**Background**

Housing estates for older residents are patrolled on foot, day and night, and guards are hard to find. Security dealers are asking for a driverless wheeled patrol robot with a camera mast. It follows paved paths, watches with a zoom camera and an infrared lamp, and reports to the guard room. We are a small builder of special vehicles with our own metal shop, and dealers will sell and service the robot. We plan 120 a year.

**Goals**

- Patrol by day for 6 hours on one charge, at an average draw of 150 W from a 48 V supply.
- Travel at 5 km/h, climb and park on 12° ramps, and cross 25 mm thresholds.
- Turn round on a path 2.4 m wide without reversing.
- Carry camera and lamp, up to 1 kg each, with the lens at least 850 mm above the ground when level. They must turn without limit and tilt from 40° down to 80° up.
- Give the chosen navigation scanner, 130 mm across and 98 mm high, at least 270° of clear view.
- Let a dealer exchange the battery or a wheel without lifting off the bodywork.

**Constraints**

- At most 1,150 mm long, 720 mm wide at any steering angle, 1,250 mm high at any camera angle, and 120 kg.
- Outdoors all year; electrics to IP54.
- The rear deck carries 800 N, because people will sit on it.
- A dead robot can be pushed, or towed backward with 1,000 N on a slightly rising line.
- A person on either side can stop all motion by hand.
- Factory cost at most €14,000. No single tool above €25,000.
- Two people do the final assembly.

# The design

**What the paths ask of the wheels**

I size everything at the 120 kg limit, a weight of 1,177 N. On 12° the slope takes 245 N, and rolling resistance at 2% takes 24 N. On a tyre of 127 mm radius, 269 N is 34 N·m. Two driven wheels would need 17 N·m each. Four need 8.5, which a gearless hub motor can give: 10.8 N·m rated from a stack 36 mm long, and 25 peak. So all four wheels are driven, with no gearboxes or drive shafts to the wheels.

At a 25 mm threshold an axle must lift 589 N over a lever of 76 mm, or 45 N·m. Its two motors peak at 50, and the other axle pushes as well.

Each wheel holds a spring-applied brake of 16 N·m. Four give 64 N·m, or 504 N at the ground, twice what parking on 12° needs.

**Turning round in 2.4 m**

Skid steering needs no linkage. But with friction of 0.8, dragging the tyres sideways on the spot takes 0.8 × 1,177 × 0.293 = 276 N·m of yaw. At a half track of 243 mm that is about 144 N·m from the wheels, against a peak of 100. It would also scuff the paving.

Front steering alone, with the inner wheel at 36°, sweeps a circle of about 3.0 m. With both axles steered against each other, the turning centre lies abreast of the middle and the circle shrinks to about 2.05 m. I take that, and give up crabbing sideways, for which this linkage isn't laid out.

Each axle has one 48 V servo with a 50:1 planetary gearbox, a keyed crank and two tie rods. It gives 25 N·m rated and 40 peak. With the brakes on, each tyre drags round its kingpin on a 65 mm arm: 0.8 × 294 × 0.065 = 15 N·m. Through the linkage, two of them ask 28 N·m of the servo when straight and 36 at full lock. That is above the rating but below the peak, so the wheels roll while they steer. A window in the bulkhead stops the crank at 32°.

**Keeping the mast quiet**

A rocking axle would keep four wheels on the ground but pass every joint in the paving to the camera. I use double wishbones 120 mm long, which swing 9.6° each way for 20 mm of bump and 20 of droop. The coil spring gives 33 N/mm and stands halfway along the upper arm, so the wheel feels about 33 × 0.5² = 8 N/mm.

A drive force at the ground loads the lower joint nearly threefold: 248/84 = 2.95. The wishbones are therefore milled from 6061 plate, with wide legs beside the damper's slot.

**A steel frame that carries both axles**

Two pairs of 4 mm steel bulkheads take the wishbones, dampers and servos. Square tubes of 25 mm join them at two levels, and posts carry a third pair under the deck. Machined aluminium subframes would be lighter, but they cost more, and with the 20 Ah pack the estimate for the robot is still 2 kg under the mass limit. The 30 Ah pack would break it, so the frame is one place to look for the 4 kg that must then be saved. Laser-cut plate and sawn tube need no tools beyond welding gauges and drilling jigs. The pivot holes are reamed in line after welding, because welding moves them.

Two bars of 60 × 8 mm carry the rear deck. All 800 N on the end of one, 130 mm out from the rail, give 104 N·m. A bar 25 mm wide would see 388 MPa there, and the steel yields at 235; at 60 mm it is 162. Thicker bars would push the rails down into the way of the covers over the axles, which slide in 2 mm below them. The wide bars lie over some screws of the rear axle, which are put in from the side. The tow eye is 5 mm steel plate between the low rails. The rising pull and its 12 mm joggle give 35 N·m where it leaves the rails, or 93 MPa.

**A shell that grows**

The body needs one large skin. An injection mould of this size costs several times the tool limit. Folded sheet would mean many seams and a lot of labour. The cost aim points to a rotomoulded PA6 shell 4 mm thick.

PA6 grows by up to 0.9% with damp and heat, so nothing pins the shell. It rests on the deck bars, and bushes that slide in slots hold it down. The lidar's furthest spacer stands 377 mm from the middle, where the shell moves 3.4 mm; its hole leaves 4 all round.

The bezels and tower covers are vacuum formed, also for the sake of tool cost. The service covers are 1 mm steel, so that magnets hold them.

**A dry bay above the wheels**

Sealing the whole underside would trap mud and water. Instead, trays 325 mm above the ground, a cover over each axle and foam strips against the shell close a bay for the electronics. What lies below it is sealed in itself. Two fans move air through the bay, behind cowls that open downward.

The battery is 48 V, 20 Ah, weighs 11 kg and lies low between the axles. It holds 960 Wh, and six hours at 150 W take 900.

**Where the scanner and the camera look from**

Above the camera, the scanner would have to clear the pods' sweep and would use up the height limit. On the front deck its window is centred about 580 mm above the ground, and the pedestal hides only some 60° astern. A radar ahead and four ultrasonic probes astern watch the near ground.

Camera and lamp sit in separate pods on one tilt shaft, 172 mm to each side of the middle. One box for both would put the lamp's glow beside the lens. Two 1 kg payloads at the front windows, 122 mm ahead of the shaft, ask 2.4 N·m.

Each axis has a stepper, a 2:1 belt and a 50:1 worm. At 0.3 N·m and 40% efficiency that is 12 N·m peak, and I rate it at 6. A lead angle of 4° lets the worm hold without a brake at rest; whether jolts make it creep is to be tested. At 60°/s the motor turns at 1,000 rpm; its torque there is to be tested. A slip ring allows endless pan, on two 6007 bearings round a hollow shaft.

**Making 120 a year**

- The head's base and housing are sand cast in A356 with draft, then machined at the seats. Die casting would break the tool limit.
- The pod tubes are extruded, since one cheap die gives the section and its screw ports.
- Shafts, hubs and rims are turned; brackets and trays are laser cut, and bent where they need it.
- The tyres are solid natural rubber, which can't puncture, with thirty holes to soften them.

Motors, brakes, servos, dampers, bearings, worm wheels, sensors and power units are bought.

**Cables and stopping**

Each wheel's cable leaves through its hollow axle, hangs in a slack loop beside the wishbones and enters the bay through a split grommet. The head's cable loops from its rear plug to a gland in the deck.

Four stop buttons sit on the shoulders: two at the tail, and two in front, where nobody could reach the rear ones. The front ones stay 39 mm below the scanner's window. Any of the four opens a two-channel relay, which drops both drive contactors, sets the brakes and cuts the head's drives.

While somebody holds a spring-return switch, a reserve battery lifts the brakes, so that a dead robot rolls. On the rear panel this switch would put its holder in the way of a tow. It therefore sits on a 2 m lead, which comes in the box and plugs into the rear panel, and its holder walks beside the robot.

**Assembly and service**

The order is: welded frame, steering and suspension, wheels, battery bay, trays, shell, lidar, pedestal, head, and covers last. The head is built on the bench. The battery slides out through a side hatch once one stop is off. A wheel comes off by four screws, with its upright left in place, and its plug is reached through the side opening.

**Check against the brief**

- Run time: missed. A new, warm pack lasts 6.4 h, but not six once frost or age has taken about 6% of its capacity. The pack must grow to 30 Ah: of 1,440 Wh it can lose 37% and still last. It would add about 5.5 kg and bring the robot to 124 kg. Room for it in the bay, and 4 kg to save elsewhere, have to be worked out.
- Speed: met, 6 km/h at 125 rpm.
- Ramp: met, 43 N·m rated against 34; parking met.
- Threshold: enough torque on paper; grip in the wet is to be tested.
- Turning: met, about 2.05 m of the 2.4.
- Camera: met. The lens is at 970 mm, pan is endless, tilt runs from 45° down to 90° up, and the payload asks 2.4 N·m of the 6 rated.
- Scanner: met, about 300° against 270°.
- Size: met. It is 1,027 mm long over the end lights, about 650 wide over the steered tyres, and 1,130 high at the worst tilt; the limits are 1,150, 720 and 1,250.
- Mass: not shown. The estimate is 118 kg with the cables, which leaves only 2 kg; to be weighed. With the 30 Ah pack it is missed, at 124 kg, until the 4 kg are saved.
- Outdoor use all year and IP54: to be tested.
- Deck load: met by the bars, 162 MPa with all 800 N on the end of one bar, and the steel yields at 235. Not shown for the 4 mm skin, which spans 140 mm ahead of them; its sag must be worked out, or a third bar added.
- Towing and pushing: met, with 93 MPa in the tow eye against 235, but only while somebody beside the robot holds the switch on its lead.
- Stopping: met, from either side and from both ends.
- Battery exchange: met; the pack, 172 × 115 mm, passes an opening of 182 × 124. Wheel exchange: met on paper; reaching the cable's grommet above the axle is to be tested.
- Assembly by two: to be tested.
- Cost and tool limit: not costed. The rotomoulded shell, formed bezels, sand castings and laser-cut frame serve it, but a priced parts list and tool quotes are needed before release.

Three weak spots stay open, and their cures aren't in the model yet. A sitter puts the rear springs on their thin buffers; thicker buffers or stiffer springs must be worked out for 800 N. The worm's 0.05 mm of backlash is 0.09° at the camera, which will show at full zoom; the worm must be sprung against its wheel. The head has no slip clutch, so a hard shove on a pod loads the worm teeth; each axis needs one.

The model that follows has the 20 Ah pack; the larger one must be worked out before release.

design.py (build123d, millimetres) builds the pieces and their assembly, and ends with product, the parts list, where each made piece names the folder of its shop programs. Its other words: bodies: what moves as one, the first standing still; joins: how the copies of a body hold; joints: a tree, each at 0 in the pose drawn; stops: copies that meet at the end of a range; loops: pins that close a linkage; couples: gears, screws, belts and cables; rolls: how it runs on the floor; springs: their two ends; cables: drawn only; order: each copy with the way it comes from, and how far; show: about six seconds of the product at work; along: threaded on before the wire is fixed; yearly: how many are made in a year; spec: the ratings, loads, sizes and flows of such a product; drives: what moves each axis; tools: tool points with their payload. Part 1 of 5:

FILE: design.py
"""Four-wheel patrol robot: two steered axles on double wishbones, hub motors, a lidar and a twin-pod pan-tilt head."""

import math
from functools import cache

from build123d import *


# Threads and fits
PITCH = {3: 0.5, 4: 0.7, 5: 0.8, 6: 1, 8: 1.25}  # ISO 261 coarse
CORE = {3: 2.5, 4: 3.3, 5: 4.2, 6: 5, 8: 6.8}
CLEAR = {3: 3.4, 4: 4.5, 5: 5.5, 6: 6.6, 8: 9}  # ISO 273 medium
SINK = {5: 9.5, 6: 11}  # counterbores for ISO 4762 heads
PILOT, RUNNER_PILOT = 3.8, 3.3  # for ST4.8 and ST4.2 tapping screws
LEAD_IN, SLIP, BOND, TIGHT = 0.5, 0.03, 0.1, 0.02  # chamfer; play of a sliding fit and of a bonded seat; interference
KEY_W, KEY_L, KEY_SUNK, KEY_PROUD = 6, 14, 3.5, 2.8  # DIN 6885 A 6 x 6 x 14, for the axles' 18 seats
SHAFT_KEY_W, SHAFT_KEY_H, SHAFT_KEY_SUNK, SHAFT_KEY_PROUD = 8, 7, 4, 3.3  # DIN 6885 A 8 x 7 x 14, for the 25 seats of pan and tilt
B6007, B6004, B6002, B608 = (35, 62, 14), (20, 42, 12), (15, 32, 9), (8, 22, 7)  # ISO 15: bore, outside, width
WAVE_6002, WAVE_6004 = (15.3, 18.6, 0.25, 1), (35, 41.6, 0.5, 2)  # wave washers: bore, outside, sheet, working height
WHEEL_SEAL, PAN_SEAL, TILT_SEAL = (35, 52, 6), (40, 62, 7), (20, 35, 7)  # DIN 3760
CORD, RING_DEEP, RING_W, RING_LEAD = 2, 1.5, 2.6, 1  # ISO 3601 O-rings, squeezed by a quarter: cord, groove, lead-in of the bore
FLAT_T, FLAT_SEAT, FOAM_T, FOAM_GAP = 2, 1.6, 3, 2  # flat rubber and foam seals, free and fitted
EDGE_BREAK = 0.25  # on the cut edges of sheets that a hand meets and that are too large for the tumbler

# Shell
BODY_X, BODY_Y, BODY_R, WALL = 508, 310, 22, 4
SILL_Z, CHIN_Z, WAIST_Z, BROW_Z, SHOULDER_Z, DECK_Z = 120, 152, 300, 464, 475, 518
DECK_X, DECK_Y, CHIN_X, CORNER_X, NOSE_Y, TUCK = 412, 246, 464, 492, 236, 6
ARCH_Z, ARCH_TOP, ARCH_FOOT, ARCH_R, ARCH_DEEP, ARCH_EDGE = 279, 101, 155, 20, 27, 8
ARCH_ROOT, ARCH_LIP = 2, 2.5  # the rim that the router leaves
FLOOR_OPENING = (904, 500, 6)  # length, width, corner radius
END_Z, END_OPENING = 307, (428, 272, 10)
SERVICE_X, SERVICE_LOW, SERVICE_TOP, SERVICE_R = 400, 322, 438, 10
SERVICE_TABS, SERVICE_TAB_X, SERVICE_TAB_Z = (-215, 0, 215), 24, 348  # each tab holds a magnet
BATTERY_OPENING_Z, BATTERY_OPENING = 218, (182, 124, 6)
SILL_SCREWS = [(x, y) for x in (-80, 80) for y in (-262, 262)]
# Damp and heat let the shell grow by up to 0.9% from its middle: 4.5 at each end and 2.7 at each side. Nothing pins it, and its seals follow it
SHELL_PLAY = 4  # all round each stud, pillar, spacer and plug that passes the shell
SILL_BUSH_D, SILL_FLANGE, SILL_SLOT, SILL_FLOAT = 8, (18, 1.5), (14, 9.6), 0.3  # the sill screws' bushes slide in slots of the belly plate
RIVET_NUT_HOLE, LEAD_HOLE, GLAND_X, GLAND_D = 7, 4, -225, 20
CLOSURE_Z, CLOSURE_T, CLOSURE_SLIT = 302, 20, 0.5  # soft foam strips between shell and frame
SIDE_TIGHT, END_TIGHT = 6, 8  # their squeeze, of which over 3 is left on the largest shell
CLOSURE_DRAINS, DRAIN_D = [(452, -132), (452, 132)], 5
SIDE_CLOSURE_HOLES, END_CLOSURE_HOLES, THIN_LEAD = [(0, 280), (112, 266)], [(436, -70), (436, 70)], 3

# Covers, lights, probes and buttons on the shell
COVER_T, COVER_X, COVER_TOP, COVER_LOW, COVER_TIP = 1, 470, 464, 312, 178
COVER_KNEE_X, COVER_TIP_X, COVER_R, COVER_KNEE_R, COVER_TIP_R = 402, 450, 42, 28, 8
HATCH_TOP, HATCH_FOOT, HATCH_HALF_TOP, HATCH_HALF_FOOT, HATCH_R, HATCH_GAP = 7, 154, 167, 111, 16, 0.5  # down the tucked side from the waist
LIGHT_W, LIGHT_T, LIGHT_MARGIN = 7, 2.5, 1
PROBE_D, PROBE_BODY, PROBE_L, PROBE_GAP, PROBE_X, PROBE_Z, HATCH_PROBE = 23, 18, 22, 45, 356, 338, 119
PROBE_HOLE, MAGNET_D, MAGNET_L = 18.5, 12, 12  # pot magnets M12 x 1
COVER_MAGNETS = [(x, z) for x in SERVICE_TABS for z in (334, 452)] + [(-430, 430), (430, 430)]  # x and z
COVER_STUDS, HATCH_STUDS = [(-450, -65), (450, -65)], [(-108, -82), (108, -82)]  # on the tucked side, from the waist
STUD_HOLE, WIDE_WASHER = 5 + 2 * SHELL_PLAY, (5.3, 20, 1.5)
COVER_SEAL_W, COVER_REBATE = 5, 6  # 150 N close the seal, and the eight magnets give 224
STOP_Y, STOP_UP, STOP_D, STOP_HEAD = 238, 32, 22, 30
BEZEL_T, BEZEL_DEEP, BEZEL_MOUTH, BEZEL_FLOOR, BEZEL_FLANGE, FORM_EDGE = 2.8, 27, (421, 265, 22), (378, 222, 10), 9, 4
PANEL, FRONT_T, REAR_T = (372, 216, 8), 3, 2
BEZEL_WINDOW, BEZEL_SCREW_AT, BEZEL_PILOT = (340, 184, 10), (130, 80), 2.2
PANEL_GRID, PANEL_NUT_HOLE, PANEL_NUT_D, PANEL_GAP, PANEL_SEAL_T = (356, 200), 6, 9, 1, 1.5
MICROPHONE_AT, MICROPHONE_D = (150, -62), 10
RADAR, RADAR_AT = (76, 64, 18), (0, -50)  # behind the front panel
FAN, FAN_HOLES, FANS_AT, SPEAKER_AT, SPEAKER_D = 60, 50, [(-132, 55), (132, 55)], (0, -50), 57  # rear panel
FAN_BORE, FAN_HUB, FAN_L, FAN_SPOKE = 56, 30, 25, 3
COWL_W, COWL_TOP, COWL_SKIRT, COWL_DEEP, COWL_R, COWL_WALL = 88, 37, 60, 24, 12, 2  # rain cowls; top and skirt from the fan's middle
COWL_BOSS, COWL_PILOT_DEEP, COWL_RIBS, COWL_RIB = 9, 14, 6, (1.5, 20)
SWITCH_AT, RELEASE_AT, CHARGE_AT, PANEL_UNIT_D = (-56, 55), (0, 55), (56, 55), 22
REAR_PROBES = [(x, -50) for x in (-140, -56, 56, 140)]
ANTENNAS_AT = [(180, 170), (-180, 170)]
STUB_AT, STUB_D, STUB_H, STUB_STUD, STUB_STUD_L = (-320, -150), 34, 84, 16, 14  # the antenna that stands on the rear deck

# Frame
TUBE, TUBE_WALL, LIGHT_WALL, TUBE_R = 25, 2, 1.5, 3  # mid rails, cross tubes and posts have the light wall
PLUG_CAP, PLUG_DEEP = 3, 12  # plugs in the ends of the rails
RAIL_X, RAIL_Y, LOW_RAIL_Z, MID_RAIL_Z, TOP_RAIL_X = 415, 58, 119, 275, (-415, 395)  # heights are undersides
CROSS_X, CROSS_Y, CROSS_Z, SIDE_BAR_T = (150, 400), 243, MID_RAIL_Z + TUBE, 3
FRAME_X, FRAME_Y = CROSS_X[1] + TUBE / 2, CROSS_Y + SIDE_BAR_T
POSTS_X = (-CROSS_X[1], -CROSS_X[0], CROSS_X[0])
TOW_FROM, TOW_JOGGLE, TOW_X, TOW_DROP, TOW_D, TOW_HOLE, TOW_T = 385, (417, 446), 486, 12, 44, 24, 5
BAR_W, BAR_Y, BAR_T = 25, 100, 8
TAIL_BARS_X, TAIL_BAR_W, TAIL_BAR_Y = (-273, -372), 60, 200  # wide, not thick: the tower covers slide in 2.4 below the top rails
SLEEVE_D, SLEEVE_BORE, SLEEVE_HOLE, WASHER_T = 10, 6, 10.2, 2
TOP_RAIL_Z = DECK_Z - WALL - BAR_T - TUBE
BULKHEAD_T, BULKHEAD_GAP, BULKHEAD_Y, TOWER_Y, TOWER_Z, SADDLE_Z = 4, 80, 80, 121, 402, 318
CRANK_WINDOW_Z, CRANK_WINDOW, DUCT_Z, DUCT = 207, (81, 22, 4), 160, (70, 44, 10)  # the window stops the crank at 32 degrees
CLIP_Y, CLIP_Z, CLIP_REACH, CLIP_T, WHEEL_CABLE = 26, 236, 13, 1.2, 10
BELLY_T, BELLY_X, BELLY_Y, WING_X, WING_Y, BELLY_SCREW_X = 2, 410, 72, 100, 275, (200, 385)
WING_WINDOW_Y, WING_WINDOW = 165, (140, 150, 15)  # mud falls out through these
TRAY_T, TRAY_X, TRAY_SEAM, TRAY_NOTCH, TRAY_SCREW_Y, TRAY_Z = 5, 412, 0.5, (120, 134), 194, CROSS_Z + TUBE
TOWER_T, TOWER_FLANGE_T, TOWER_H, TOWER_MOUTH, TOWER_ROOF, TOWER_FLANGE, TOWER_GRID = 2.6, 2.7, 73, (128, 268, 16), (120, 260, 12), (156, 296, 10), (143, 224)  # covers over the axles
AXLE_ENTRY_AT, AXLE_ENTRY, AXLE_LEADS = (24, 0), 50, [(10, 9, -8), (10, 9, 8), (5, -12, -8), (4, -12, 8)]  # cable entries: place, hole, and each cable's size and place
BATTERY_ENTRY_AT, BATTERY_ENTRY, BATTERY_LEADS = (104, -218), 32, [(10, -6, 0), (6, 6, -5), (3, 6, 6)]
LINER_T, LINER_W = 1.5, 104
LINER_PATH = [(108, 150), (130, CROSS_Z - LINER_T / 2), (430, CROSS_Z - LINER_T / 2), (443, 275)]

# Battery bay
BAY_T, BAY_X, BAY_Y, BAY_H = 2, 92, 248, 126
RUNNER_X, RUNNER_W, RUNNER_T, RUNNER_RAMP = 62, 20, 12, 30
BATTERY, BATTERY_PLUG_X, LEDGE_L, LEDGE_H, LUG_W, LUG_H = (172, 424, 115), 62, 10, 10.5, 10, 17
STOP_W, STOP_FOOT, STOP_LIP, STOP_SCREW_X, STOP_SCREW_Y, CLINCH_HOLE = 70, 25, 9, 22, 238, 6.4
PAD, PAD_SEAT = (60, 7, 3), 2.6  # rubber under each stop's lip: free size, and fitted thickness

# Axles
AXLE_X, TRACK_Y, TYRE_R = 293, 243, 127
PIVOT_Y, ARM_L, LOW_Z, HIGH_Z = 58, 120, 164, 248
KINGPIN_Y = PIVOT_Y + ARM_L
BUMP, DROOP, LOCK = 9.6, -9.6, 30  # degrees: 20 mm up, 20 mm down, full steering
ARM_T, ARM_X, EAR_W, ARM_WAIST, ARM_NOSE, CLEVIS_Y, CLEVIS_GAP, SHOULDER_D = 18, 38.7, 12, 28, 88, 60, 14, 8
SHOULDER_L, SHOULDER_THREAD = ARM_WAIST + CLEVIS_GAP / 2, 11  # ISO 7379 shoulder bolt of the damper's lower eye
PIVOT_D, PIVOT_L, PIVOT_THREAD, BUSH_D, BUSH_L, BUSH_FLANGE = 10, 90, 13, 12, 10, 18  # ISO 7379 shoulder bolts
JOINT_D, JOINT_W, JOINT_BALL, JOINT_BALL_W = 19, 6, 16, 11  # ISO 12240-1 spherical plain bearing GE 8 FW: outside, ring width, ball, its width
ARM_EYE, ARM_SHOULDER, JOINT_GROOVE, JOINT_GROOVE_W = 27, 17, 20, 1.1
POST_REACH, POST_D, POST_NECK, POST_PILOT, POST_SUNK = 13, 18, 11.5, 11, 6  # the reach runs from the upright to the ball's centre
BALL_BORE, BALL_D, BALL_W, EYE_D, EYE_W, STUD_L, STUD_THREAD = 8, 15.9, 12, 24, 9, 42, 25  # ISO 12240-4 rod end M8
BALL_SPACER_D, BALL_SPACER_NECK, BALL_SPACER = 13, 10.4, 4
UPRIGHT_IN, UPRIGHT_WEB, UPRIGHT_OUT, UPRIGHT_HUB, UPRIGHT_W = 166, 193, 205, 50, 32  # from the robot's middle
# Both axles steer against each other, so the linkage turns the wheels about a point abreast of the robot's middle: 36.3 and 20.7 degrees at lock,
# and within 0.7 degrees of true rolling on the way there
STEER_Z, STEER_BAR, STEER_L, CRANK_L, STEER_SCREW_X = 206, 16, 96, 90, 9
TIE_Z, TIE_IN, TIE_OUT = STEER_Z + STEER_BAR / 2 + BALL_SPACER + BALL_W / 2, 34, UPRIGHT_IN - STEER_BAR / 2
TIE_L = math.hypot(TIE_OUT - TIE_IN, STEER_L - CRANK_L)
TIE_D, TIE_SHORT = 13, 24
CRANK_T, CRANK_HUB, CRANK_NECK, CRANK_EYE = 12, 34, 22, 20
SERVO, SERVO_L, SERVO_Z, SERVO_SPIGOT, SERVO_PCD, SERVO_SHAFT, SERVO_KEY, SERVO_PLATE_T = 60, 150, 227, 40, 52, 14, 5, 5  # 60 mm planetary flange
DAMPER_TOP = (105, 390)  # y and z
DAMPER_D, DAMPER_BODY, DAMPER_ROD, DAMPER_EYE, SEAT_D, SEAT_T, SEAT_RIM, COLLAR_D, TOP_SEAT, LOW_SEAT = 21, 100, 8, 13.8, 38, 4, 2, 20, 45, 22
SPRING_D, SPRING_WIRE, SPRING_COILS, SPRING_PRELOAD = 34, 5, 8, 12.3  # 33 N/mm

# Wheel and hub motor; heights run outward from the tyre's middle
TYRE_W, TYRE_SHOULDER, TYRE_HOLES, TYRE_HOLE_D, TYRE_HOLE_R = 60, 13, 30, 14, 102
TREAD_DEEP, SIPE_W, GROOVE_AT, GROOVE_W = 2.5, 4, 8, 3
HUB_D, HUB_FACE, HUB_PCD, DOME_FOOT, DOME_D, DOME_FACE, BOSS_D = 176, 32, 158, 140, 128, 41, 40
RIM_D, RIM_BORE, RIM_SHOULDER, RIM_W, SPIGOT_L = 168, 148, 145, 48, 2
TYRE_STRETCH, TYRE_CLAMP = 4, 1  # the tyre is smaller than the rim, and wider than the room between the covers
INNER_FACE, INNER_BOSS, INNER_BOSS_D, INNER_BEARING, OUTER_BEARING = -30, -37, 72, -28.5, 29
INNER_TIGHT, OUTER_TIGHT = 0.045, 0.028  # P7: the covers still grip their bearings at 80 deg C, and the C3 play isn't used up when cold
JOURNAL_TIGHT, JOURNAL_GROOVE, JOURNAL_GROOVE_W, JOURNAL_CLIP_T = 0.01, 33, 1.6, 1.5  # k5 seat and DIN 471 groove for the 6007
DISC_GAP, COVER_RECESS = 1.2, (54, 120, 8)  # hub cover to brake disc; the cover's hollow: inside, outside, depth
AXLE_END, AXLE_COLLAR, AXLE_SEAT, AXLE_SCREW_R = -44, 42, 18, 11.5
CABLE_HOLE, CABLE_HOLE_TO, CROSS_HOLE, CROSS_HOLE_Z, BRAKE_LEAD_AT = 10.5, -6, 7, -9.75, (0, 32)
STATOR_D, STATOR_BORE, STACK, STATOR_HUB, STATOR_WEB = 135, 96, (-15.5, 20.5), (-5, 9.5), (-5, 1)
BRAKE_D, BRAKE_L, BRAKE_PCD, DRIVE_PIN_R, DOWEL_D = 90, 23, 79, 21, 4
DOWEL_HOLE = DOWEL_D - TIGHT
WHEEL_CLOCKS = (0, 0, 21, 21)

# Lidar and pedestal
LIDAR_X, LIDAR_D, LIDAR_BANDS = 326, 130, (20, 55, 23)  # heights of base, window and cap
FOOT_D, FOOT_T, FOOT_SCREWS, LIDAR_PIN_Y, LIDAR_PLUG_X, LIDAR_PLUG_D = 160, 6, 102, 44, -26, 14
LIDAR_PIN_HOLE, LIDAR_SLOT, LIDAR_PIN_DEEP = DOWEL_D + 0.05, 6, 7  # the lidar's base takes one dowel in a hole and the other in a slot
LIDAR_PLATE_T, LIDAR_GRID = 6, (102, 56)  # its spacers stand well inside the gasket
FOOT_SPACER_D, FOOT_SPACER = 12, WALL + FOAM_GAP
MAST_X, PEDESTAL, PEDESTAL_Z, PEDESTAL_WALL, PEDESTAL_TOP_T = 10, (250, 220, 20), 720, 2, 4
PILLAR_D, PILLAR_GRID, PEDESTAL_HOLE = 20, (200, 170), (0, 700, 8)
PEDESTAL_SEAL_T, PEDESTAL_GAP = 6, 4  # foam, free and fitted
ADAPTER_D, ADAPTER_BORE, ADAPTER_PCD, ADAPTER_H, PLATE_T = 190, 166, 178, 37, 5
ADAPTER_DRAIN, ADAPTER_DRAINS_AT, BASE_RING = (6, 2), (45, 135), 206  # notches in its foot; bore of the O-ring under the head

# Head; heights run from the underside of its base
BASE_Z = PEDESTAL_Z + ADAPTER_H + PLATE_T
FLANGE, FLANGE_T, FLANGE_GRID = (236, 216, 18), 9, (200, 180)
CONE_D, NECK_D, NECK_FROM, BASE_H, SEAM = 198, 152, 66, 90, 2
CAST_WALL, BASE_DECK, DRAFT, HOUSING_DRAFT, STOCK = 7, 14, 1.5, 1, 2.5
PLUG_X, PLUG_FACE, PLUG_W, PLUG_H, PLUG_Z, PLUG_D = -108, -105, 54, 68, 42, 20
PAN_HUB_D, PAN_HUB_H, PAN_FLANGE_T, PAN_PCD, PAN_SUNK, PAN_BORE, PAN_SCREW_PCD = 112, 42, 8, 132, 5, 12.5, 27
BREATHER_AT = (0, -42)  # the head breathes through a membrane on the pan hub, down into the seam of the neck
HOUSING, HOUSING_H, HOUSING_KNEE, HOUSING_FLOOR, LID_T, LID_GRID = (180, 184, 24), 174, 38, 14, 10, (155, 154)
HOUSING_ROOM, CHEEK_Y, LID_LAND, PAN_RING_Z, CHEEK_RING_Z = (166, 163, 34), 88, 2.5, -27, -7
HOUSING_Z, TILT_Z = BASE_Z + BASE_H + SEAM + PAN_FLANGE_T, 970
CHEEK_D, CHEEK_SPIGOT, CHEEK_PCD, CHEEK_IN, CHEEK_T, CHEEK_BOSS = 120, 98, 109, 77, 6, 22
SHAFT_D, TILT_END, TILT_BORE, TILT_WINDOW = 25, 124, 11, (36, 10)
TILT_RANGE, TILT_OVERRUN = (-45, 90), 2  # the stop pins meet so far beyond the range
PIN_D, PIN_L, PIN_R, PIN_SUNK, PIN_FROM, PIN_Z = 8, 24, 29, 11, 6, 71.5  # stop pins in the idle cheek and the tilt shaft

# Worm drive of pan and tilt; heights run from the face that it is screwed to
MODULE, WHEEL_TEETH, WORM_D, WORM_L, BACKLASH = 1.25, 50, 18, 24, 0.05
LEAD_ANGLE = math.degrees(math.asin(MODULE / WORM_D))
LEAD = math.pi * MODULE / math.cos(math.radians(LEAD_ANGLE))
WHEEL_R, FLANK = WHEEL_TEETH * LEAD / math.pi / 2, math.tan(math.radians(20))
WORM_X, WORM_Z, WORM_TAIL = WHEEL_R + WORM_D / 2, 20, 51
WHEEL_D, WHEEL_FACE, WHEEL_HUB_D, WHEEL_FROM, ENCODER_D, ENCODER_H = 66, 12, 38, 7, 40, 6
WHEEL_TO = WORM_Z + WHEEL_FACE / 2
BLOCK_W, BLOCK_GAP, BLOCK_BASE, BLOCK_LIP, BLOCK_SCREW_Y, BLOCK_GRID, MOTOR_PLATE_T = 28, 42, 7.5, 3, 12, 21, 3
BLOCK_DOWEL_Y, DOWEL_SUNK = 26, 7
NEMA, NEMA_L, NEMA_HOLES, NEMA_PILOT, NEMA_SHAFT = 42.3, 40, 31, 22, 5  # NEMA 17
BELT_PITCH, BELT_W, BELT_CENTRES, BELT_LEAN, PULLEY_TEETH, PULLEY_L = 2, 6, 44.55, 10, (40, 20), 16  # GT2, 75 teeth
PULLEY_HUBS, PULLEY_FROM = (18, 16), 6.5
MOTOR_AT = (BELT_CENTRES * math.sin(math.radians(BELT_LEAN)), BELT_CENTRES * math.cos(math.radians(BELT_LEAN)))
READER_SCREWS, YOKE_Y, YOKE_Z, PAN_TOP = [(-36, -8), (-36, 8)], 44, 35, 33
ROTOR_D, ROTOR_FLATS, YOKE_PLAY = 6, 4.5, 0.4  # the slip ring's rotor floats in the yoke

# Pods; across runs outward from the inner wall
POD_Y, POD_W, POD_HALF_IN, POD_HALF_OUT, POD_R, POD_X = 104, 126, 76, 60, 16, 105
POD_WALL, PORT_D, PORT_IN, POD_FILLET, POD_HUB_D, POD_HUB_PCD, HUB_SEAL_D = 3, 12, 9, 3.5, 60, 48, 27
GASKET_T, GASKET_SQUEEZE, CAP_T, CAP_POCKET = 3, 0.4, 14, 5
LENS_AT, DAY_D, LAMP_D, GLASS_T, GLASS_LAP = 68, 70, 92, 3, 4
HOOD_T, HOOD_BACK, HOOD_SIDE, HOOD_FRONT, HOOD_LOW, HOOD_CURL, HOOD_SCREW = 1.5, -142, 120, 140, -32, 55, (76, 12)
HOOD_RIB = 12  # keeps the holes for its screws blind
WIPER_AT, WIPER_L, WIPER_OFFSET, WIPER_SWEEP = (36, -50), 92, 11, 72
WIPER_PCD, WIPER_EAR_T = 28, 2
SLED_W, SLED_H, SLED_L, SLED_T, SLED_WALL, SLED_END = 32, 28, 95, 2, 3, 4
SLED_DROP, SLED_SCREW, CAMERA_SCREWS, CAMERA_L, LAMP_L = 30, (6, -51), (45, 80), 120, 95

# Electronics: length, width, height and place on the trays; the power side is the right one
UNITS = {
    "Wheel driver": ((140, 84, 34), [(275, -194), (-275, -194)]),
    "Fuse block": ((100, 56, 36), [(-76, -205)]),
    "Contactor": ((56, 56, 62), [(-85, -42), (0, -42)]),
    "Drive fuse block": ((66, 56, 36), [(35, -205)]),
    "Safety relay": ((66, 56, 40), [(88, -42)]),
    "Charge fuse": ((36, 26, 24), [(161, -222)]),
    "Charge diode": ((36, 30, 20), [(161, -160)]),
    "Fuse block 24 V": ((50, 40, 30), [(173, -120)]),
    "Converter 24 V": ((100, 74, 32), [(68, -122)]),
    "Converter 12 V": ((100, 74, 32), [(-68, -122)]),
    "Computer": ((150, 140, 54), [(-50, 162)]),
    "Router": ((120, 84, 30), [(275, 194)]),
    "Ethernet switch": ((120, 70, 28), [(-275, 194)]),
    "Inertial unit": ((44, 40, 22), [(176, 108)]),
    "Reserve battery": ((100, 60, 40), [(-62, 45)]),
}
EAR, EAR_T = 12, 3.5
CHASSIS_BOARD, CHASSIS_BOARD_AT, HEAD_BOARD, HEAD_BOARD_AT = (90, 140), (90, 160), (112, 72), (0, -40)
CHASSIS_PLUGS = {name: (x, y) for x, names in ((-37, ("supply", "computer", "rear drive", "stop", "fans")), (37, ("contactor", "front drive", "probes", "side lights", "end lights")))
                 for name, y in zip(names, (-48, -24, 0, 24, 48))} | {"rear probes": (10, -64), "release": (0, 63)}
HEAD_PLUGS = {"pan motor": (36, -29), "tilt encoder": (14, -29), "tilt motor": (-36, -29), "wiper": (-12, -29),
              "supply": (-36, 29), "pan encoder": (-14, 29), "camera": (12, 29), "lamp": (36, 29)}
BOARD_T, BOARD_MARGIN, BOARD_HOLE, BOARD_RISE = 1.6, 5, 3.2, 8


# ---------------------------------------------------------------- features that many pieces share


def both(half):
    """An outline from its right half."""
    return [*half, *((-u, v) for u, v in reversed(half))]


def grid(length, width):
    return [(x * length / 2, y * width / 2) for x in (-1, 1) for y in (-1, 1)]


def circle_of(d, count, start=0):
    return [(d / 2 * math.cos(a), d / 2 * math.sin(a)) for a in (math.radians(start + 360 * k / count) for k in range(count))]


def half_section(*corners):
    """The section of a turned piece through (diameter, height) corners; a third number chamfers that corner."""
    spots, points = [Vector(c[0] / 2, c[1]) for c in corners], []
    for k, (corner, spot) in enumerate(zip(corners, spots)):
        points += [spot + (spots[(k + way) % len(spots)] - spot).normalized() * corner[2] for way in (-1, 1)] if len(corner) > 2 else [spot]
    return Plane.XZ * Face(Wire.make_polygon(points))


def rounded(*corners):
    """A face through (x, y) corners; a third number rounds that corner."""
    face = Face(Wire.make_polygon([c[:2] for c in corners]))
    for x, y, radius in (c for c in corners if len(c) > 2):
        face = face.fillet_2d(radius, [face.vertices().sort_by_distance((x, y, 0))[0]])
    return face if face.normal_at().Z > 0 else -face


def slab(size, z, inset=0):
    """A rounded rectangle at a height."""
    length, width, radius = size
    return Plane.XY.offset(z) * rounded(*[(x, y, radius - inset) for x, y in both([(length / 2 - inset, inset - width / 2), (length / 2 - inset, width / 2 - inset)])])


def strip(path, t, radius):
    """The section of a bent sheet about its middle line, with an inside radius at each bend."""
    spots = [Vector(*p) for p in path]
    ways = [(b - a).normalized() for a, b in zip(spots, spots[1:])]
    sides = {1: [], -1: []}
    for spot, before, after in zip(spots, [ways[0], *ways], [*ways, ways[-1]]):
        mitre, turn = Vector(0, 0, 1).cross(before + after) / (1 + before.dot(after)), before.cross(after).Z
        for side, corners in sides.items():
            corners.append((*tuple(spot + mitre * side * t / 2)[:2], *([radius + t * (turn * side < 0)] if abs(turn) > 1e-6 else [])))
    return rounded(*sides[1], *reversed(sides[-1]))


def break_edges(t):
    """Chamfers the cut edges on both faces of the sheet in hand."""
    normals = {}
    for face in faces():
        for edge in face.edges():
            normals.setdefault(edge, []).append(face.normal_at(edge @ 0.5))
    chamfer([edge for edge, sides in normals.items() if abs(sides[0].dot(sides[-1])) < 0.5 and abs(edge.length - t) > 0.05], EDGE_BREAK)


def pin(d, low, high, mode=Mode.ADD):
    """A cylinder between two heights, at each place in hand."""
    with Locations((0, 0, low)):
        Cylinder(d / 2, high - low, align=(Align.CENTER, Align.CENTER, Align.MIN), mode=mode)


def block(length, width, low, high, mode=Mode.ADD):
    with Locations((0, 0, low)):
        Box(length, width, high - low, align=(Align.CENTER, Align.CENTER, Align.MIN), mode=mode)


def bore(d, depth):
    pin(d, -depth, 0, Mode.SUBTRACT)


def tapped(d, depth):
    """A blind thread, with its core hole two pitches deeper."""
    bore(d, depth)
    bore(CORE[d], depth + 2 * PITCH[d])


def socket_for(d, depth, lead=LEAD_IN):
    """A flat-bottomed seat with a lead-in, for a shaft's end or a spigot."""
    return Solid.revolve(half_section((0, 0), (d + 2 * lead, 0), (d, -lead), (d, -depth), (0, -depth)), 360, Axis.Z)


def ring_groove(bore_d, z):
    """The corners of an O-ring's groove in the spigot for a bore, from above."""
    spigot, floor = bore_d - 2 * SLIP, bore_d - 2 * RING_DEEP
    return (spigot, z + RING_W / 2), (floor, z + RING_W / 2), (floor, z - RING_W / 2), (spigot, z - RING_W / 2)


def facing(origin, way):
    """A place whose z points out of a face."""
    return Plane(origin, z_dir=way).location


def keyway(d, middle, width, sunk):
    """Cuts the seat of a key into a shaft along z, on its +x side."""
    with BuildSketch(Plane((d / 2 - sunk, 0, middle), (0, 0, 1), (1, 0, 0))) as seat:
        SlotOverall(KEY_L, width - TIGHT)
    extrude(seat.sketch, d, mode=Mode.SUBTRACT)


def hub_keyway(d, width, proud, low, high):
    with Locations(((d / 2 + proud) / 2, 0, 0)):
        block(d / 2 + proud, width, low, high, Mode.SUBTRACT)


def sleeve(bore_d, d, length, edge=0.3):
    with BuildPart() as part:
        revolve(half_section((bore_d, 0, edge), (d, 0, edge), (d, length, edge), (bore_d, length, edge)))
    return part.part


# ---------------------------------------------------------------- shell and what it carries

HIGH_SIDE = Plane.XZ.offset(BODY_Y)
LOW_SIDE = Plane((0, -BODY_Y, WAIST_Z), (1, 0, 0), (0, -math.cos(math.radians(TUCK)), -math.sin(math.radians(TUCK))))
NOSE = Plane((BODY_X, 0, END_Z), (0, 1, 0), (1, 0, 0))
BROW = Vector(BODY_X - DECK_X, 0, DECK_Z - BROW_Z).normalized()  # up the rear slope
HALVES = [Location(), Rot(0, 0, 180)]
STOP_PLACES = [half * facing(Vector(-BODY_X, y, BROW_Z) + BROW * STOP_UP, (-BROW.Z, 0, BROW.X)) for half in HALVES for y in (-STOP_Y, STOP_Y)]  # two at the tail, then two in front
COVER_PROBES = [(side * PROBE_X + x * PROBE_GAP / 2, PROBE_Z) for side in (-1, 1) for x in (-1, 1)]
HATCH_PROBES = [(x * PROBE_GAP / 2, -HATCH_PROBE) for x in (-1, 1)]
END_RING = [size / 2 + LIGHT_MARGIN + LIGHT_W / 2 for size in END_OPENING[:2]]  # the middle line of the end light
SIDE_LEAD, END_LEAD = (0, -HATCH_TOP - LIGHT_W / 2), (0, END_RING[1])
BEZEL_SCREWS = grid(2 * BEZEL_SCREW_AT[0], 2 * END_RING[1]) + grid(2 * END_RING[0], 2 * BEZEL_SCREW_AT[1])  # under the end light
PANEL_SCREWS = grid(*PANEL_GRID) + [(0, side * PANEL_GRID[1] / 2) for side in (-1, 1)]
BEZEL_FACE = NOSE.location * Pos(0, 0, BEZEL_T) * Rot(0, 180, 0)  # z points into the body
BODY_PLAN = both([(CORNER_X, -BODY_Y), (BODY_X, -NOSE_Y), (BODY_X, NOSE_Y), (CORNER_X, BODY_Y)])


def arch_outline(grow):
    lean = (ARCH_FOOT - ARCH_TOP) / (ARCH_Z - SILL_Z)
    top = ARCH_TOP + grow * (math.hypot(1, lean) - lean)
    return rounded(*[(x, z, ARCH_R + grow) if z else (x, z) for x, z in both([(top + lean * (ARCH_Z + grow), 0), (top, ARCH_Z + grow)])])


def hatch_outline(inset):
    """The light ring's outer edge, or a line inside it."""
    lean = (HATCH_HALF_TOP - HATCH_HALF_FOOT) / (HATCH_FOOT - HATCH_TOP)
    side = inset * math.hypot(1, lean)
    half = [(HATCH_HALF_FOOT - side + lean * inset, inset - HATCH_FOOT), (HATCH_HALF_TOP - side - lean * inset, -inset - HATCH_TOP)]
    return rounded(*[(x, y, HATCH_R - inset) for x, y in both(half)])


def service_outline(inset):
    """The opening behind a side cover, or a line inside it."""
    low, top, end, tab, tab_top = SERVICE_LOW + inset, SERVICE_TOP - inset, SERVICE_X - inset, SERVICE_TAB_X + inset, SERVICE_TAB_Z + inset
    root, crest = SERVICE_R - inset, SERVICE_R + inset
    tabs = [corner for x in SERVICE_TABS for corner in ((x - tab, low, root), (x - tab, tab_top, crest), (x + tab, tab_top, crest), (x + tab, low, root))]
    return rounded((-end, low, root), *tabs, (end, low, root), (end, top, root), (-end, top, root))


@cache
def hull(inset):
    """The body's outside, or the face that lies so far inside it."""
    with BuildPart() as well:
        extrude(HIGH_SIDE.offset(10) * arch_outline(inset), -120)
        split(bisect_by=LOW_SIDE.offset(-ARCH_DEEP - inset))
        fillet([edge for edge in well.faces().sort_by(Axis.Y)[-1].edges() if edge.center().Z > SILL_Z], ARCH_ROOT + inset)
    with BuildPart() as body:
        with BuildSketch(Plane.YZ):
            Polygon(*both([(BODY_Y - (WAIST_Z - SILL_Z) * math.tan(math.radians(TUCK)), SILL_Z), (BODY_Y, WAIST_Z), (BODY_Y, SHOULDER_Z), (DECK_Y, DECK_Z)]), align=None)
            offset(amount=-BODY_R, kind=Kind.INTERSECTION)
        extrude(amount=BODY_X, both=True)
        with BuildSketch(Plane.XZ):
            Polygon(*both([(CHIN_X, SILL_Z), (BODY_X, CHIN_Z), (BODY_X, BROW_Z), (DECK_X, DECK_Z)]), align=None)
            offset(amount=-BODY_R, kind=Kind.INTERSECTION)
        extrude(amount=BODY_Y, both=True, mode=Mode.INTERSECT)
        with BuildSketch():
            Polygon(*BODY_PLAN, align=None)
            offset(amount=-BODY_R, kind=Kind.INTERSECTION)
        extrude(amount=DECK_Z, mode=Mode.INTERSECT)
        offset(amount=BODY_R - inset)
        with Locations(*[half * Pos(x, 0, 0) for half in HALVES for x in (-AXLE_X, AXLE_X)]):
            add(well.part, mode=Mode.SUBTRACT)
        fillet(body.edges(Select.NEW), ARCH_EDGE - inset)
    return body.part


def shell_holes():
    """Each round hole of the shell: its diameter and its place on the outside."""
    side = [(MAGNET_D, HIGH_SIDE.location * Pos(p)) for p in COVER_MAGNETS] + [(STUD_HOLE, LOW_SIDE.location * Pos(p)) for p in COVER_STUDS + HATCH_STUDS]
    side += [(BEZEL_PILOT, NOSE.location * Pos(p)) for p in BEZEL_SCREWS]
    side += [(LEAD_HOLE, LOW_SIDE.location * Pos(SIDE_LEAD)), (LEAD_HOLE, NOSE.location * Pos(END_LEAD))]
    passing = [(PILLAR_D, MAST_X + x, y) for x, y in grid(*PILLAR_GRID)] + [(FOOT_SPACER_D, LIDAR_X + x, y) for x, y in grid(*LIDAR_GRID)] + [(LIDAR_PLUG_D, LIDAR_X + LIDAR_PLUG_X, 0)]
    deck = [(d + 2 * SHELL_PLAY, x, y) for d, x, y in passing] + [(GLAND_D + 0.5, GLAND_X, 0), (STUB_STUD + 0.5, *STUB_AT)]
    return ([(d, half * place) for half in HALVES for d, place in side] + [(d, Pos(x, y, DECK_Z)) for d, x, y in deck]
            + [(STOP_D + 0.5, place) for place in STOP_PLACES] + [(RIVET_NUT_HOLE, facing((x, y, SILL_Z), (0, 0, -1))) for x, y in SILL_SCREWS])


@cache
def make_shell():
    with BuildPart() as shell:
        add(hull(0))
        add(hull(WALL), mode=Mode.SUBTRACT)
        with BuildSketch(Plane.XY.offset(SILL_Z)):
            RectangleRounded(*FLOOR_OPENING)
        extrude(amount=3 * WALL, both=True, mode=Mode.SUBTRACT)
        with BuildSketch(Plane.XZ):
            with Locations((-AXLE_X, 0), (AXLE_X, 0)):
                add(arch_outline(-ARCH_LIP))
            add(service_outline(0))
            with Locations((0, BATTERY_OPENING_Z)):
                RectangleRounded(*BATTERY_OPENING)
        extrude(amount=BODY_Y + 1, both=True, mode=Mode.SUBTRACT)
        for half in HALVES:
            extrude(half * (HIGH_SIDE.offset(-FOAM_GAP) * service_outline(-COVER_REBATE)), FOAM_T, mode=Mode.SUBTRACT)  # seat of the cover seal
        with BuildSketch(NOSE.offset(1)):
            RectangleRounded(*END_OPENING)
        extrude(amount=-2 * BODY_X - 2, mode=Mode.SUBTRACT)
        holes = shell_holes()
        for d in sorted({d for d, _ in holes}):
            with Locations(*[place for size, place in holes if size == d]):
                pin(d, -WALL - 1, 1, Mode.SUBTRACT)
    return shell.part


COVER_PATH = [(COVER_T / 2, COVER_TOP + 10 - WAIST_Z), (COVER_T / 2, 0), (COVER_T / 2 - 150 * math.tan(math.radians(TUCK)), -150)]


@cache
def make_side_cover():
    """Steel service cover; y points out of the body, z = 0 at the waist."""
    top, low, tip = (z - WAIST_Z for z in (COVER_TOP, COVER_LOW, COVER_TIP))
    half = [(COVER_KNEE_X, low, COVER_KNEE_R), (COVER_TIP_X, tip, COVER_TIP_R), (COVER_X, tip, COVER_TIP_R), (COVER_X, top, COVER_R)]
    with BuildPart() as cover:
        extrude(Plane.YZ * strip(COVER_PATH, COVER_T, COVER_T), COVER_X + 1, both=True)
        extrude(Plane.XZ * rounded(*half, *((-x, z, r) for x, z, r in reversed(half))), 30, both=True, mode=Mode.INTERSECT)
        with Locations(*[facing((x, COVER_T, z - WAIST_Z), (0, 1, 0)) for x, z in COVER_PROBES]):
            bore(PROBE_HOLE, COVER_T)
        break_edges(COVER_T)
    return cover.part


@cache
def make_cover_seal():  # bonded into the shell's rebate, so that it goes with the shell and slides on the cover's flat back
    margin = (COVER_REBATE - COVER_SEAL_W) / 2
    with BuildPart() as seal_:
        extrude(service_outline(margin - COVER_REBATE), FOAM_T)
        extrude(service_outline(-margin), FOAM_T, mode=Mode.SUBTRACT)
    return seal_.part


@cache
def make_sill_bush():  # the screw clamps it to the rivet nut, and leaves the belly plate free under its flange
    (flange, t), high = SILL_FLANGE, BELLY_T + SILL_FLOAT
    with BuildPart() as bush:
        revolve(half_section((CLEAR[5], -t), (flange, -t, 0.3), (flange, 0), (SILL_BUSH_D, 0), (SILL_BUSH_D, high, 0.3), (CLEAR[5], high)))
    return bush.part


@cache
def make_battery_hatch():
    with BuildPart() as hatch:
        extrude(hatch_outline(LIGHT_W + HATCH_GAP), COVER_T)
        with Locations(*HATCH_PROBES):
            Hole(PROBE_HOLE / 2)
        break_edges(COVER_T)
    return hatch.part


@cache
def make_side_light():
    with BuildPart() as light:
        extrude(hatch_outline(0), LIGHT_T)
        extrude(hatch_outline(LIGHT_W), LIGHT_T, mode=Mode.SUBTRACT)
    return light.part


@cache
def make_end_light():
    with BuildPart() as light:
        with BuildSketch():
            for grow, mode in ((LIGHT_MARGIN + LIGHT_W, Mode.ADD), (LIGHT_MARGIN, Mode.SUBTRACT)):
                RectangleRounded(END_OPENING[0] + 2 * grow, END_OPENING[1] + 2 * grow, END_OPENING[2] + grow, mode=mode)
        extrude(amount=LIGHT_T)
    return light.part


def tub_form(mouth, floor, deep, grow):
    """A forming tool on its base plate, or the same with the sheet on it."""
    aside = grow * math.hypot(1, (mouth[0] - floor[0]) / 2 / deep)
    with BuildPart() as form:
        for z in (-10, deep + grow):
            length, width, radius = (a + (b - a) * z / deep for a, b in zip(mouth, floor))
            with BuildSketch(Plane.XY.offset(z)):
                RectangleRounded(length + 2 * aside, width + 2 * aside, radius + aside)
        loft(ruled=True)
        fillet(form.edges().group_by(Axis.Z)[-1], FORM_EDGE + grow)
        block(mouth[0] + 100, mouth[1] + 100, -20, grow)
        fillet(form.edges(Select.NEW), FORM_EDGE - grow)
    return form.part


def bezel_form(grow):
    return tub_form(BEZEL_MOUTH, BEZEL_FLOOR, BEZEL_DEEP, grow)


BEZEL_OUTLINE = (END_OPENING[0] + 2 * BEZEL_FLANGE, END_OPENING[1] + 2 * BEZEL_FLANGE, END_OPENING[2] + BEZEL_FLANGE)


@cache
def make_bezel():
    """Its flange lies outside the nose, and the panel on its floor; z points into the body."""
    with BuildPart() as bezel:
        add(bezel_form(BEZEL_T))
        add(bezel_form(0), mode=Mode.SUBTRACT)
        extrude(slab(BEZEL_OUTLINE, -1), 2 * BEZEL_DEEP, mode=Mode.INTERSECT)
        extrude(slab(BEZEL_WINDOW, 0), 2 * BEZEL_DEEP, mode=Mode.SUBTRACT)
        with Locations(END_LEAD):
            Hole(LEAD_HOLE / 2, 2 * BEZEL_T)
        with Locations(*[facing((x, y, 0), (0, 0, -1)) for x, y in BEZEL_SCREWS]):
            CounterSinkHole(CLEAR[3] / 2, 6 / 2, BEZEL_T, 90)
        with Locations(*PANEL_SCREWS):
            Hole(PANEL_NUT_HOLE / 2)
    return bezel.part


def closure(holes, slit, drains=()):
    """The shell's inside in plan, less holes for leads and drains, each slit open toward the frame."""
    with BuildSketch() as plan:
        Polygon(*BODY_PLAN, align=None)
        offset(amount=-BODY_R, kind=Kind.INTERSECTION)
        offset(amount=BODY_R - WALL)
        for at in (*holes, *drains):
            with Locations(at):
                Circle((DRAIN_D if at in drains else THIN_LEAD) / 2, mode=Mode.SUBTRACT)
                Rectangle(50, CLOSURE_SLIT, slit, align=(Align.MIN, Align.CENTER), mode=Mode.SUBTRACT)
    return Plane.XY.offset(CLOSURE_Z) * plan.sketch


@cache
def make_side_closure():
    with BuildPart() as foam:
        extrude(closure(SIDE_CLOSURE_HOLES, -90), CLOSURE_T)
        split(bisect_by=Plane((0, FRAME_Y - SIDE_TIGHT, 0), z_dir=(0, 1, 0)))
    return foam.part


@cache
def make_end_closure():
    with BuildPart() as foam:
        extrude(closure(END_CLOSURE_HOLES, 180, CLOSURE_DRAINS), CLOSURE_T)
        with Locations((BODY_X, 0)):
            block(2 * (BODY_X - FRAME_X + END_TIGHT), 2 * (FRAME_Y - SIDE_TIGHT), 0, DECK_Z, Mode.INTERSECT)
        add(BEZEL_FACE * bezel_form(BEZEL_T), mode=Mode.SUBTRACT)
        with Locations((BODY_X - BEZEL_DEEP, 0)):
            block(2 * (BEZEL_T + PANEL_GAP + 0.5), BEZEL_WINDOW[0], CLOSURE_Z, CLOSURE_Z + CLOSURE_T)  # a tongue through the window meets the panel
    return foam.part


@cache
def make_front_panel():
    with BuildPart() as panel:
        with BuildSketch():
            RectangleRounded(*PANEL)
            with Locations(MICROPHONE_AT):
                Circle((MICROPHONE_D + BOND) / 2, mode=Mode.SUBTRACT)
        extrude(amount=FRONT_T)
    return panel.part


@cache
def make_rear_panel():
    with BuildSketch() as fan_window:  # it lays the whole ring of blades open
        Circle(FAN_BORE / 2)
        Circle(FAN_HUB / 2, mode=Mode.SUBTRACT)
        for turn in (45, 135):
            Rectangle(FAN, FAN_SPOKE, turn, mode=Mode.SUBTRACT)
    with BuildPart() as panel:
        with BuildSketch():
            RectangleRounded(*PANEL)
            with Locations(*FANS_AT):
                add(fan_window.sketch, mode=Mode.SUBTRACT)
            with Locations(SPEAKER_AT):
                with GridLocations(0, 7, 1, 6):
                    SlotOverall(38, 4, mode=Mode.SUBTRACT)
            with Locations(*FANS_AT), GridLocations(FAN_HOLES, FAN_HOLES, 2, 2):
                Circle(CLEAR[4] / 2, mode=Mode.SUBTRACT)
            with Locations(SWITCH_AT, RELEASE_AT, CHARGE_AT):
                Circle((PANEL_UNIT_D + 0.5) / 2, mode=Mode.SUBTRACT)
            with Locations(*REAR_PROBES):
                Circle(PROBE_HOLE / 2, mode=Mode.SUBTRACT)
            with Locations(*PANEL_SCREWS):
                Circle(CLEAR[5] / 2, mode=Mode.SUBTRACT)  # M4, with room for the bezel to grow
        extrude(amount=REAR_T)
        break_edges(REAR_T)
    return panel.part


@cache
def make_panel_seal():
    with BuildPart() as seal_:
        extrude(slab(PANEL, 0) - slab(BEZEL_WINDOW, 0), PANEL_SEAL_T)
        with Locations(*PANEL_SCREWS):
            Hole(PANEL_NUT_D / 2)
    return seal_.part


@cache
def make_radar():
    with BuildPart() as radar:
        extrude(slab((*RADAR[:2], 6), 0), RADAR[2])
    return radar.part


@cache
def make_probe():
    with BuildPart() as probe:
        revolve(half_section((0, -PROBE_L), (PROBE_BODY, -PROBE_L, 1), (PROBE_BODY, 0), (PROBE_D, 0), (PROBE_D, 1.5, 0.5), (15, 1.5), (15, 1.2), (0, 1.2)))
    return probe.part


@cache
def make_magnet():
    with BuildPart() as magnet:
        revolve(half_section((0, -MAGNET_L), (MAGNET_D, -MAGNET_L, LEAD_IN), (MAGNET_D, 0), (0, 0)))
        block(MAGNET_D, 1.6, -MAGNET_L, 2 - MAGNET_L, Mode.SUBTRACT)  # slot, to set it flush
    return magnet.part


def panel_body(d, collar, high):
    """The threaded front part of a unit for one panel hole."""
    with BuildPart() as body:
        revolve(half_section((0, -13), (d, -13, LEAD_IN), (d, 0), (collar, 0), (collar, high, 1), (0, high)))
    return body.part


def panel_back(d, panel, length, width, depth):
    """Its contact block, whose ring nut is screwed on behind the panel."""
    with BuildPart() as back:
        pin(d + 7, -15, -panel)
        block(length, width, -depth, -15)
        pin(d, -14, 0, Mode.SUBTRACT)
    return back.part


@cache
def make_stop_body():
    return panel_body(STOP_D, 29, 11)


@cache
def make_stop_head():
    with BuildPart() as head:
        pin(18, 11, 18)
        pin(STOP_HEAD, 18, 34)
        fillet(head.edges().group_by(Axis.Z)[-1], 9)
    return head.part


@cache
def make_stop_contacts():
    return panel_back(STOP_D, WALL, 30, 30, 47)


@cache
def make_main_switch():
    with BuildPart() as switch:
        add(panel_body(PANEL_UNIT_D, 44, 6))
        block(40, 9, 6, 17)
        fillet(switch.edges().group_by(Axis.Z)[-1], 2)
    return switch.part


@cache
def make_charge_socket():
    with BuildPart() as socket:
        add(panel_body(PANEL_UNIT_D, 34, 6))
        pin(30, 6, 14)  # rain flap
        with Locations((0, 16)):
            block(12, 8, 4, 12)
    return socket.part


@cache
def make_release_socket():
    with BuildPart() as socket:
        add(panel_body(PANEL_UNIT_D, 29, 6))
        pin(24, 6, 14)  # screw cap
    return socket.part


@cache
def make_panel_contacts():
    return panel_back(PANEL_UNIT_D, REAR_T, 38, 38, 40)

@cache
def make_fan():
    with BuildPart() as fan:
        with BuildSketch():
            RectangleRounded(FAN, FAN, 4)
            Circle(FAN_BORE / 2, mode=Mode.SUBTRACT)
            with GridLocations(FAN_HOLES, FAN_HOLES, 2, 2):
                Circle(CLEAR[4] / 2, mode=Mode.SUBTRACT)
        extrude(amount=FAN_L)
        pin(FAN_HUB, 1, FAN_L)
        with PolarLocations(FAN / 3 + 1, 7), Locations(Location((0, 0, 13), (40, 0, 0))):
            Box(FAN / 3 - 3, 1, 18)
        block(FAN, 2, FAN_L, FAN_L + 2)
        block(2, FAN, FAN_L, FAN_L + 2)
        for d in range(20, FAN, 12):
            revolve(half_section((d - 2, FAN_L), (d + 2, FAN_L), (d + 2, FAN_L + 2), (d - 2, FAN_L + 2)))  # finger guard
    return fan.part


@cache
def make_fan_cowl():
    """Stands on the rear panel, with z outward. Its one mouth looks down, 32 below the fan's window, and the bezel's sill shields it from beneath."""
    with BuildPart() as cowl:
        for inset, mode in ((0, Mode.ADD), (COWL_WALL, Mode.SUBTRACT)):
            side = rounded((-COWL_SKIRT, 0), (COWL_TOP - inset, 0), (COWL_TOP - inset, COWL_DEEP - inset, COWL_R - inset), (-COWL_SKIRT, COWL_DEEP - inset))
            extrude(Plane.YZ * side, COWL_W / 2 - inset, both=True, mode=mode)
        with Locations((0, COWL_RIB[1] / 2 - COWL_SKIRT)), GridLocations((COWL_W - 2 * COWL_WALL) / (COWL_RIBS + 1), 0, COWL_RIBS, 1):
            block(*COWL_RIB, 0, COWL_DEEP - COWL_WALL)  # slats catch slanting spray, and keep fingers out
        with Locations(*grid(FAN_HOLES, FAN_HOLES)):
            pin(COWL_BOSS, 0, COWL_DEEP - COWL_WALL / 2)
            pin(RUNNER_PILOT, 0, COWL_PILOT_DEEP, Mode.SUBTRACT)
    return cowl.part


@cache
def make_speaker():
    with BuildPart() as speaker:
        revolve(half_section((SPEAKER_D + 8, 0), (SPEAKER_D + 8, 3), (32, 14), (32, 24), (0, 24), (0, 9), (14, 9), (SPEAKER_D, 0)))
    return speaker.part


@cache
def make_microphone():
    with BuildPart() as microphone:
        pin(MICROPHONE_D, -5, FRONT_T)
    return microphone.part


@cache
def make_antenna():
    with BuildPart() as antenna:
        block(110, 26, 0, 6)
    return antenna.part


@cache
def make_stub_antenna():
    with BuildPart() as stub:
        revolve(half_section((0, -STUB_STUD_L), (STUB_STUD, -STUB_STUD_L, LEAD_IN), (STUB_STUD, 0), (STUB_D, 0), (STUB_D, STUB_H), (0, STUB_H)))
        fillet(stub.edges().group_by(Axis.Z)[-1], 4)
    return stub.part


@cache
def make_gland():
    with BuildPart() as gland:
        extrude(Face(Wire.make_polygon(circle_of(27.7, 6))), 6)
        revolve(half_section((0, -11), (GLAND_D, -11, LEAD_IN), (GLAND_D, 6), (24, 6), (24, 22, 4), (0, 22)))
        Hole(5.5)
    return gland.part


# ---------------------------------------------------------------- frame


def tube(length, wall=TUBE_WALL):
    """Square tube along x, with its underside on z = 0."""
    with BuildPart() as part:
        with BuildSketch(Plane.YZ), Locations((0, TUBE / 2)):
            RectangleRounded(TUBE, TUBE, TUBE_R)
            RectangleRounded(TUBE - 2 * wall, TUBE - 2 * wall, TUBE_R - wall, mode=Mode.SUBTRACT)
        extrude(amount=length / 2, both=True)
    return part.part


@cache
def make_low_rail():
    with BuildPart() as rail:
        add(tube(2 * RAIL_X))
        with Locations((-RUNNER_X, 0, TUBE), (RUNNER_X, 0, TUBE)):
            bore(SLEEVE_HOLE, TUBE)
        with Locations(*[(side * x, 0, TUBE_WALL) for x in BELLY_SCREW_X for side in (-1, 1)]):
            bore(PILOT, TUBE_WALL)
    return rail.part


@cache
def make_mid_rail():
    return tube(2 * RAIL_X, LIGHT_WALL)


@cache
def make_top_rail():
    return tube(TOP_RAIL_X[1] - TOP_RAIL_X[0])


@cache
def make_post():
    return tube(TOP_RAIL_Z - TRAY_Z, LIGHT_WALL)


@cache
def make_cross_tube():
    with BuildPart() as cross:
        add(tube(2 * CROSS_Y, LIGHT_WALL))
        with Locations((-TRAY_SCREW_Y, 0, TUBE), (TRAY_SCREW_Y, 0, TUBE)):
            bore(SLEEVE_HOLE, TUBE)
    return cross.part


@cache
def make_side_bar():
    with BuildPart() as bar:
        block(2 * FRAME_X, SIDE_BAR_T, 0, TUBE)
    return bar.part


TOW_PATH = [(TOW_FROM, TOW_T / 2), (TOW_JOGGLE[0], TOW_T / 2), (TOW_JOGGLE[1], TOW_T / 2 - TOW_DROP), (TOW_X + TOW_D, TOW_T / 2 - TOW_DROP)]


@cache
def make_tow_eye():
    """Lies between the low rails, dips under the shell's rim and ends flush with the tail, so that a level or rising line clears the body."""
    half = RAIL_Y - TUBE / 2
    with BuildPart() as eye:
        extrude(Plane.XZ * strip(TOW_PATH, TOW_T, TOW_T), half, both=True)
        with BuildSketch():
            add(rounded((TOW_FROM, -half), (TOW_JOGGLE[1] + 10, -half, 10), (TOW_X + TOW_D / 2, -TOW_D / 3, 15), (TOW_X + TOW_D / 2, TOW_D / 3, 15), (TOW_JOGGLE[1] + 10, half, 10), (TOW_FROM, half)))
            with Locations((TOW_X, 0)):
                Circle(TOW_HOLE / 2, mode=Mode.SUBTRACT)
        extrude(amount=2 * TOW_DROP, both=True, mode=Mode.INTERSECT)
    return eye.part


@cache
def tube_plug(wall):
    """Its cap stands on z = 0, and its ribs grip the tube's bore."""
    bore_ = (TUBE - 2 * wall + 2 * TIGHT, TUBE - 2 * wall + 2 * TIGHT, TUBE_R - wall + TIGHT)
    with BuildPart() as plug_:
        extrude(slab((TUBE, TUBE, TUBE_R), 0), PLUG_CAP)
        chamfer(plug_.edges().group_by(Axis.Z)[-1], 1)
        block(bore_[0] - 3, bore_[1] - 3, -PLUG_DEEP, 0)
        for z in range(3, PLUG_DEEP, 3):
            extrude(slab(bore_, -z - 1), 1.5)
        block(bore_[0] - 6, bore_[1] - 6, -PLUG_DEEP, 0, Mode.SUBTRACT)
    return plug_.part


@cache
def make_crush_sleeve():
    with BuildPart() as crush:
        revolve(half_section((SLEEVE_BORE, 0), (SLEEVE_D, 0, 1), (SLEEVE_D, TUBE, 1), (SLEEVE_BORE, TUBE)))  # chamfered for the welds
    return crush.part


@cache
def make_bulkhead():
    """Drawn with x across the robot and y up from the ground."""
    seat = TUBE + 0.4
    half = [(RAIL_Y - seat / 2, LOW_RAIL_Z + 2), (RAIL_Y - seat / 2, LOW_RAIL_Z + TUBE), (BULKHEAD_Y, LOW_RAIL_Z + TUBE, 4), (BULKHEAD_Y, CROSS_Z, 20),
            (TOWER_Y, TOWER_Z - 30, 15), (TOWER_Y, TOWER_Z, 12), (BULKHEAD_Y + 6, TOWER_Z, 8), (RAIL_Y - 20, SADDLE_Z, 15)]
    with BuildPart() as bulkhead:
        with BuildSketch():
            add(rounded(*half, *((-c[0], *c[1:]) for c in reversed(half))))
            with Locations((0, MID_RAIL_Z + TUBE / 2)), GridLocations(2 * RAIL_Y, 0, 2, 1):
                RectangleRounded(seat, seat, 2, mode=Mode.SUBTRACT)
            with Locations((0, CRANK_WINDOW_Z)):
                RectangleRounded(*CRANK_WINDOW, mode=Mode.SUBTRACT)
            with Locations((0, DUCT_Z), (0, MID_RAIL_Z)):
                RectangleRounded(*DUCT, mode=Mode.SUBTRACT)
            with Locations(*[(side * y, z) for y, z in ((PIVOT_Y, LOW_Z), (PIVOT_Y, HIGH_Z), DAMPER_TOP) for side in (-1, 1)]):
                Circle(PIVOT_D / 2, mode=Mode.SUBTRACT)  # H7, in line through each pair
            with Locations((0, CLIP_Z)), GridLocations(2 * (CLIP_Y - CLIP_REACH), 0, 2, 1):
                Circle(4 / 2, mode=Mode.SUBTRACT)  # M4
        extrude(amount=BULKHEAD_T)
    return bulkhead.part


@cache
def make_cable_clip():
    """The cable runs along y above x = 0, and the screw stands toward +x."""
    with BuildPart() as clip:
        with BuildSketch(Plane.XZ):
            Rectangle(CLIP_REACH + 5, 2 * CLIP_T + 0.2, align=(Align.MIN, Align.MIN))
            with Locations((0, WHEEL_CABLE / 2 + CLIP_T)):
                Circle(WHEEL_CABLE / 2 + CLIP_T)
                Circle(WHEEL_CABLE / 2, mode=Mode.SUBTRACT)
        extrude(amount=5, both=True)
        with Locations((CLIP_REACH, 0)):
            Hole(CLEAR[4] / 2)
    return clip.part


@cache
def make_servo_plate():
    with BuildPart() as plate:
        with BuildSketch():
            Rectangle(BULKHEAD_GAP, SERVO + 12)
            Circle(SERVO_SPIGOT / 2 + 0.2, mode=Mode.SUBTRACT)
            with Locations(*circle_of(SERVO_PCD, 4, 45)):
                Circle(CLEAR[5] / 2, mode=Mode.SUBTRACT)
        extrude(amount=SERVO_PLATE_T)
    return plate.part


@cache
def make_deck_bar():
    with BuildPart() as bar:
        with BuildSketch():
            RectangleRounded(BAR_W, 2 * BAR_Y, 5)
            with GridLocations(0, PILLAR_GRID[1], 1, 2):
                Circle(CLEAR[8] / 2, mode=Mode.SUBTRACT)
            with GridLocations(0, LIDAR_GRID[1], 1, 2):
                Circle(5 / 2, mode=Mode.SUBTRACT)  # M5
        extrude(amount=BAR_T)
    return bar.part


@cache
def make_tail_bar():
    """Carries the rear deck, where someone may sit down."""
    with BuildPart() as bar:
        with BuildSketch():
            RectangleRounded(TAIL_BAR_W, 2 * TAIL_BAR_Y, 10)
        extrude(amount=BAR_T)
    return bar.part


BELLY_SCREWS = [(side * x, y) for x in BELLY_SCREW_X for side in (-1, 1) for y in (-RAIL_Y, RAIL_Y)]
RUNNER_SCREWS = grid(2 * RUNNER_X, 2 * RAIL_Y)
TRAY_SCREWS_X = [side * x for x in CROSS_X for side in (-1, 1)]


@cache
def make_belly_plate():
    with BuildPart() as plate:
        with BuildSketch():
            Rectangle(2 * BELLY_X, 2 * BELLY_Y)
            Rectangle(2 * WING_X, 2 * WING_Y)
            fillet(vertices(), 10)
            with Locations(*BELLY_SCREWS, *RUNNER_SCREWS):
                Circle(CLEAR[5] / 2, mode=Mode.SUBTRACT)
            with Locations(*SILL_SCREWS):
                SlotOverall(*SILL_SLOT, 90, mode=Mode.SUBTRACT)
            with GridLocations(0, 2 * WING_WINDOW_Y, 1, 2):
                RectangleRounded(*WING_WINDOW, mode=Mode.SUBTRACT)
        extrude(amount=BELLY_T)
        break_edges(BELLY_T)
    return plate.part
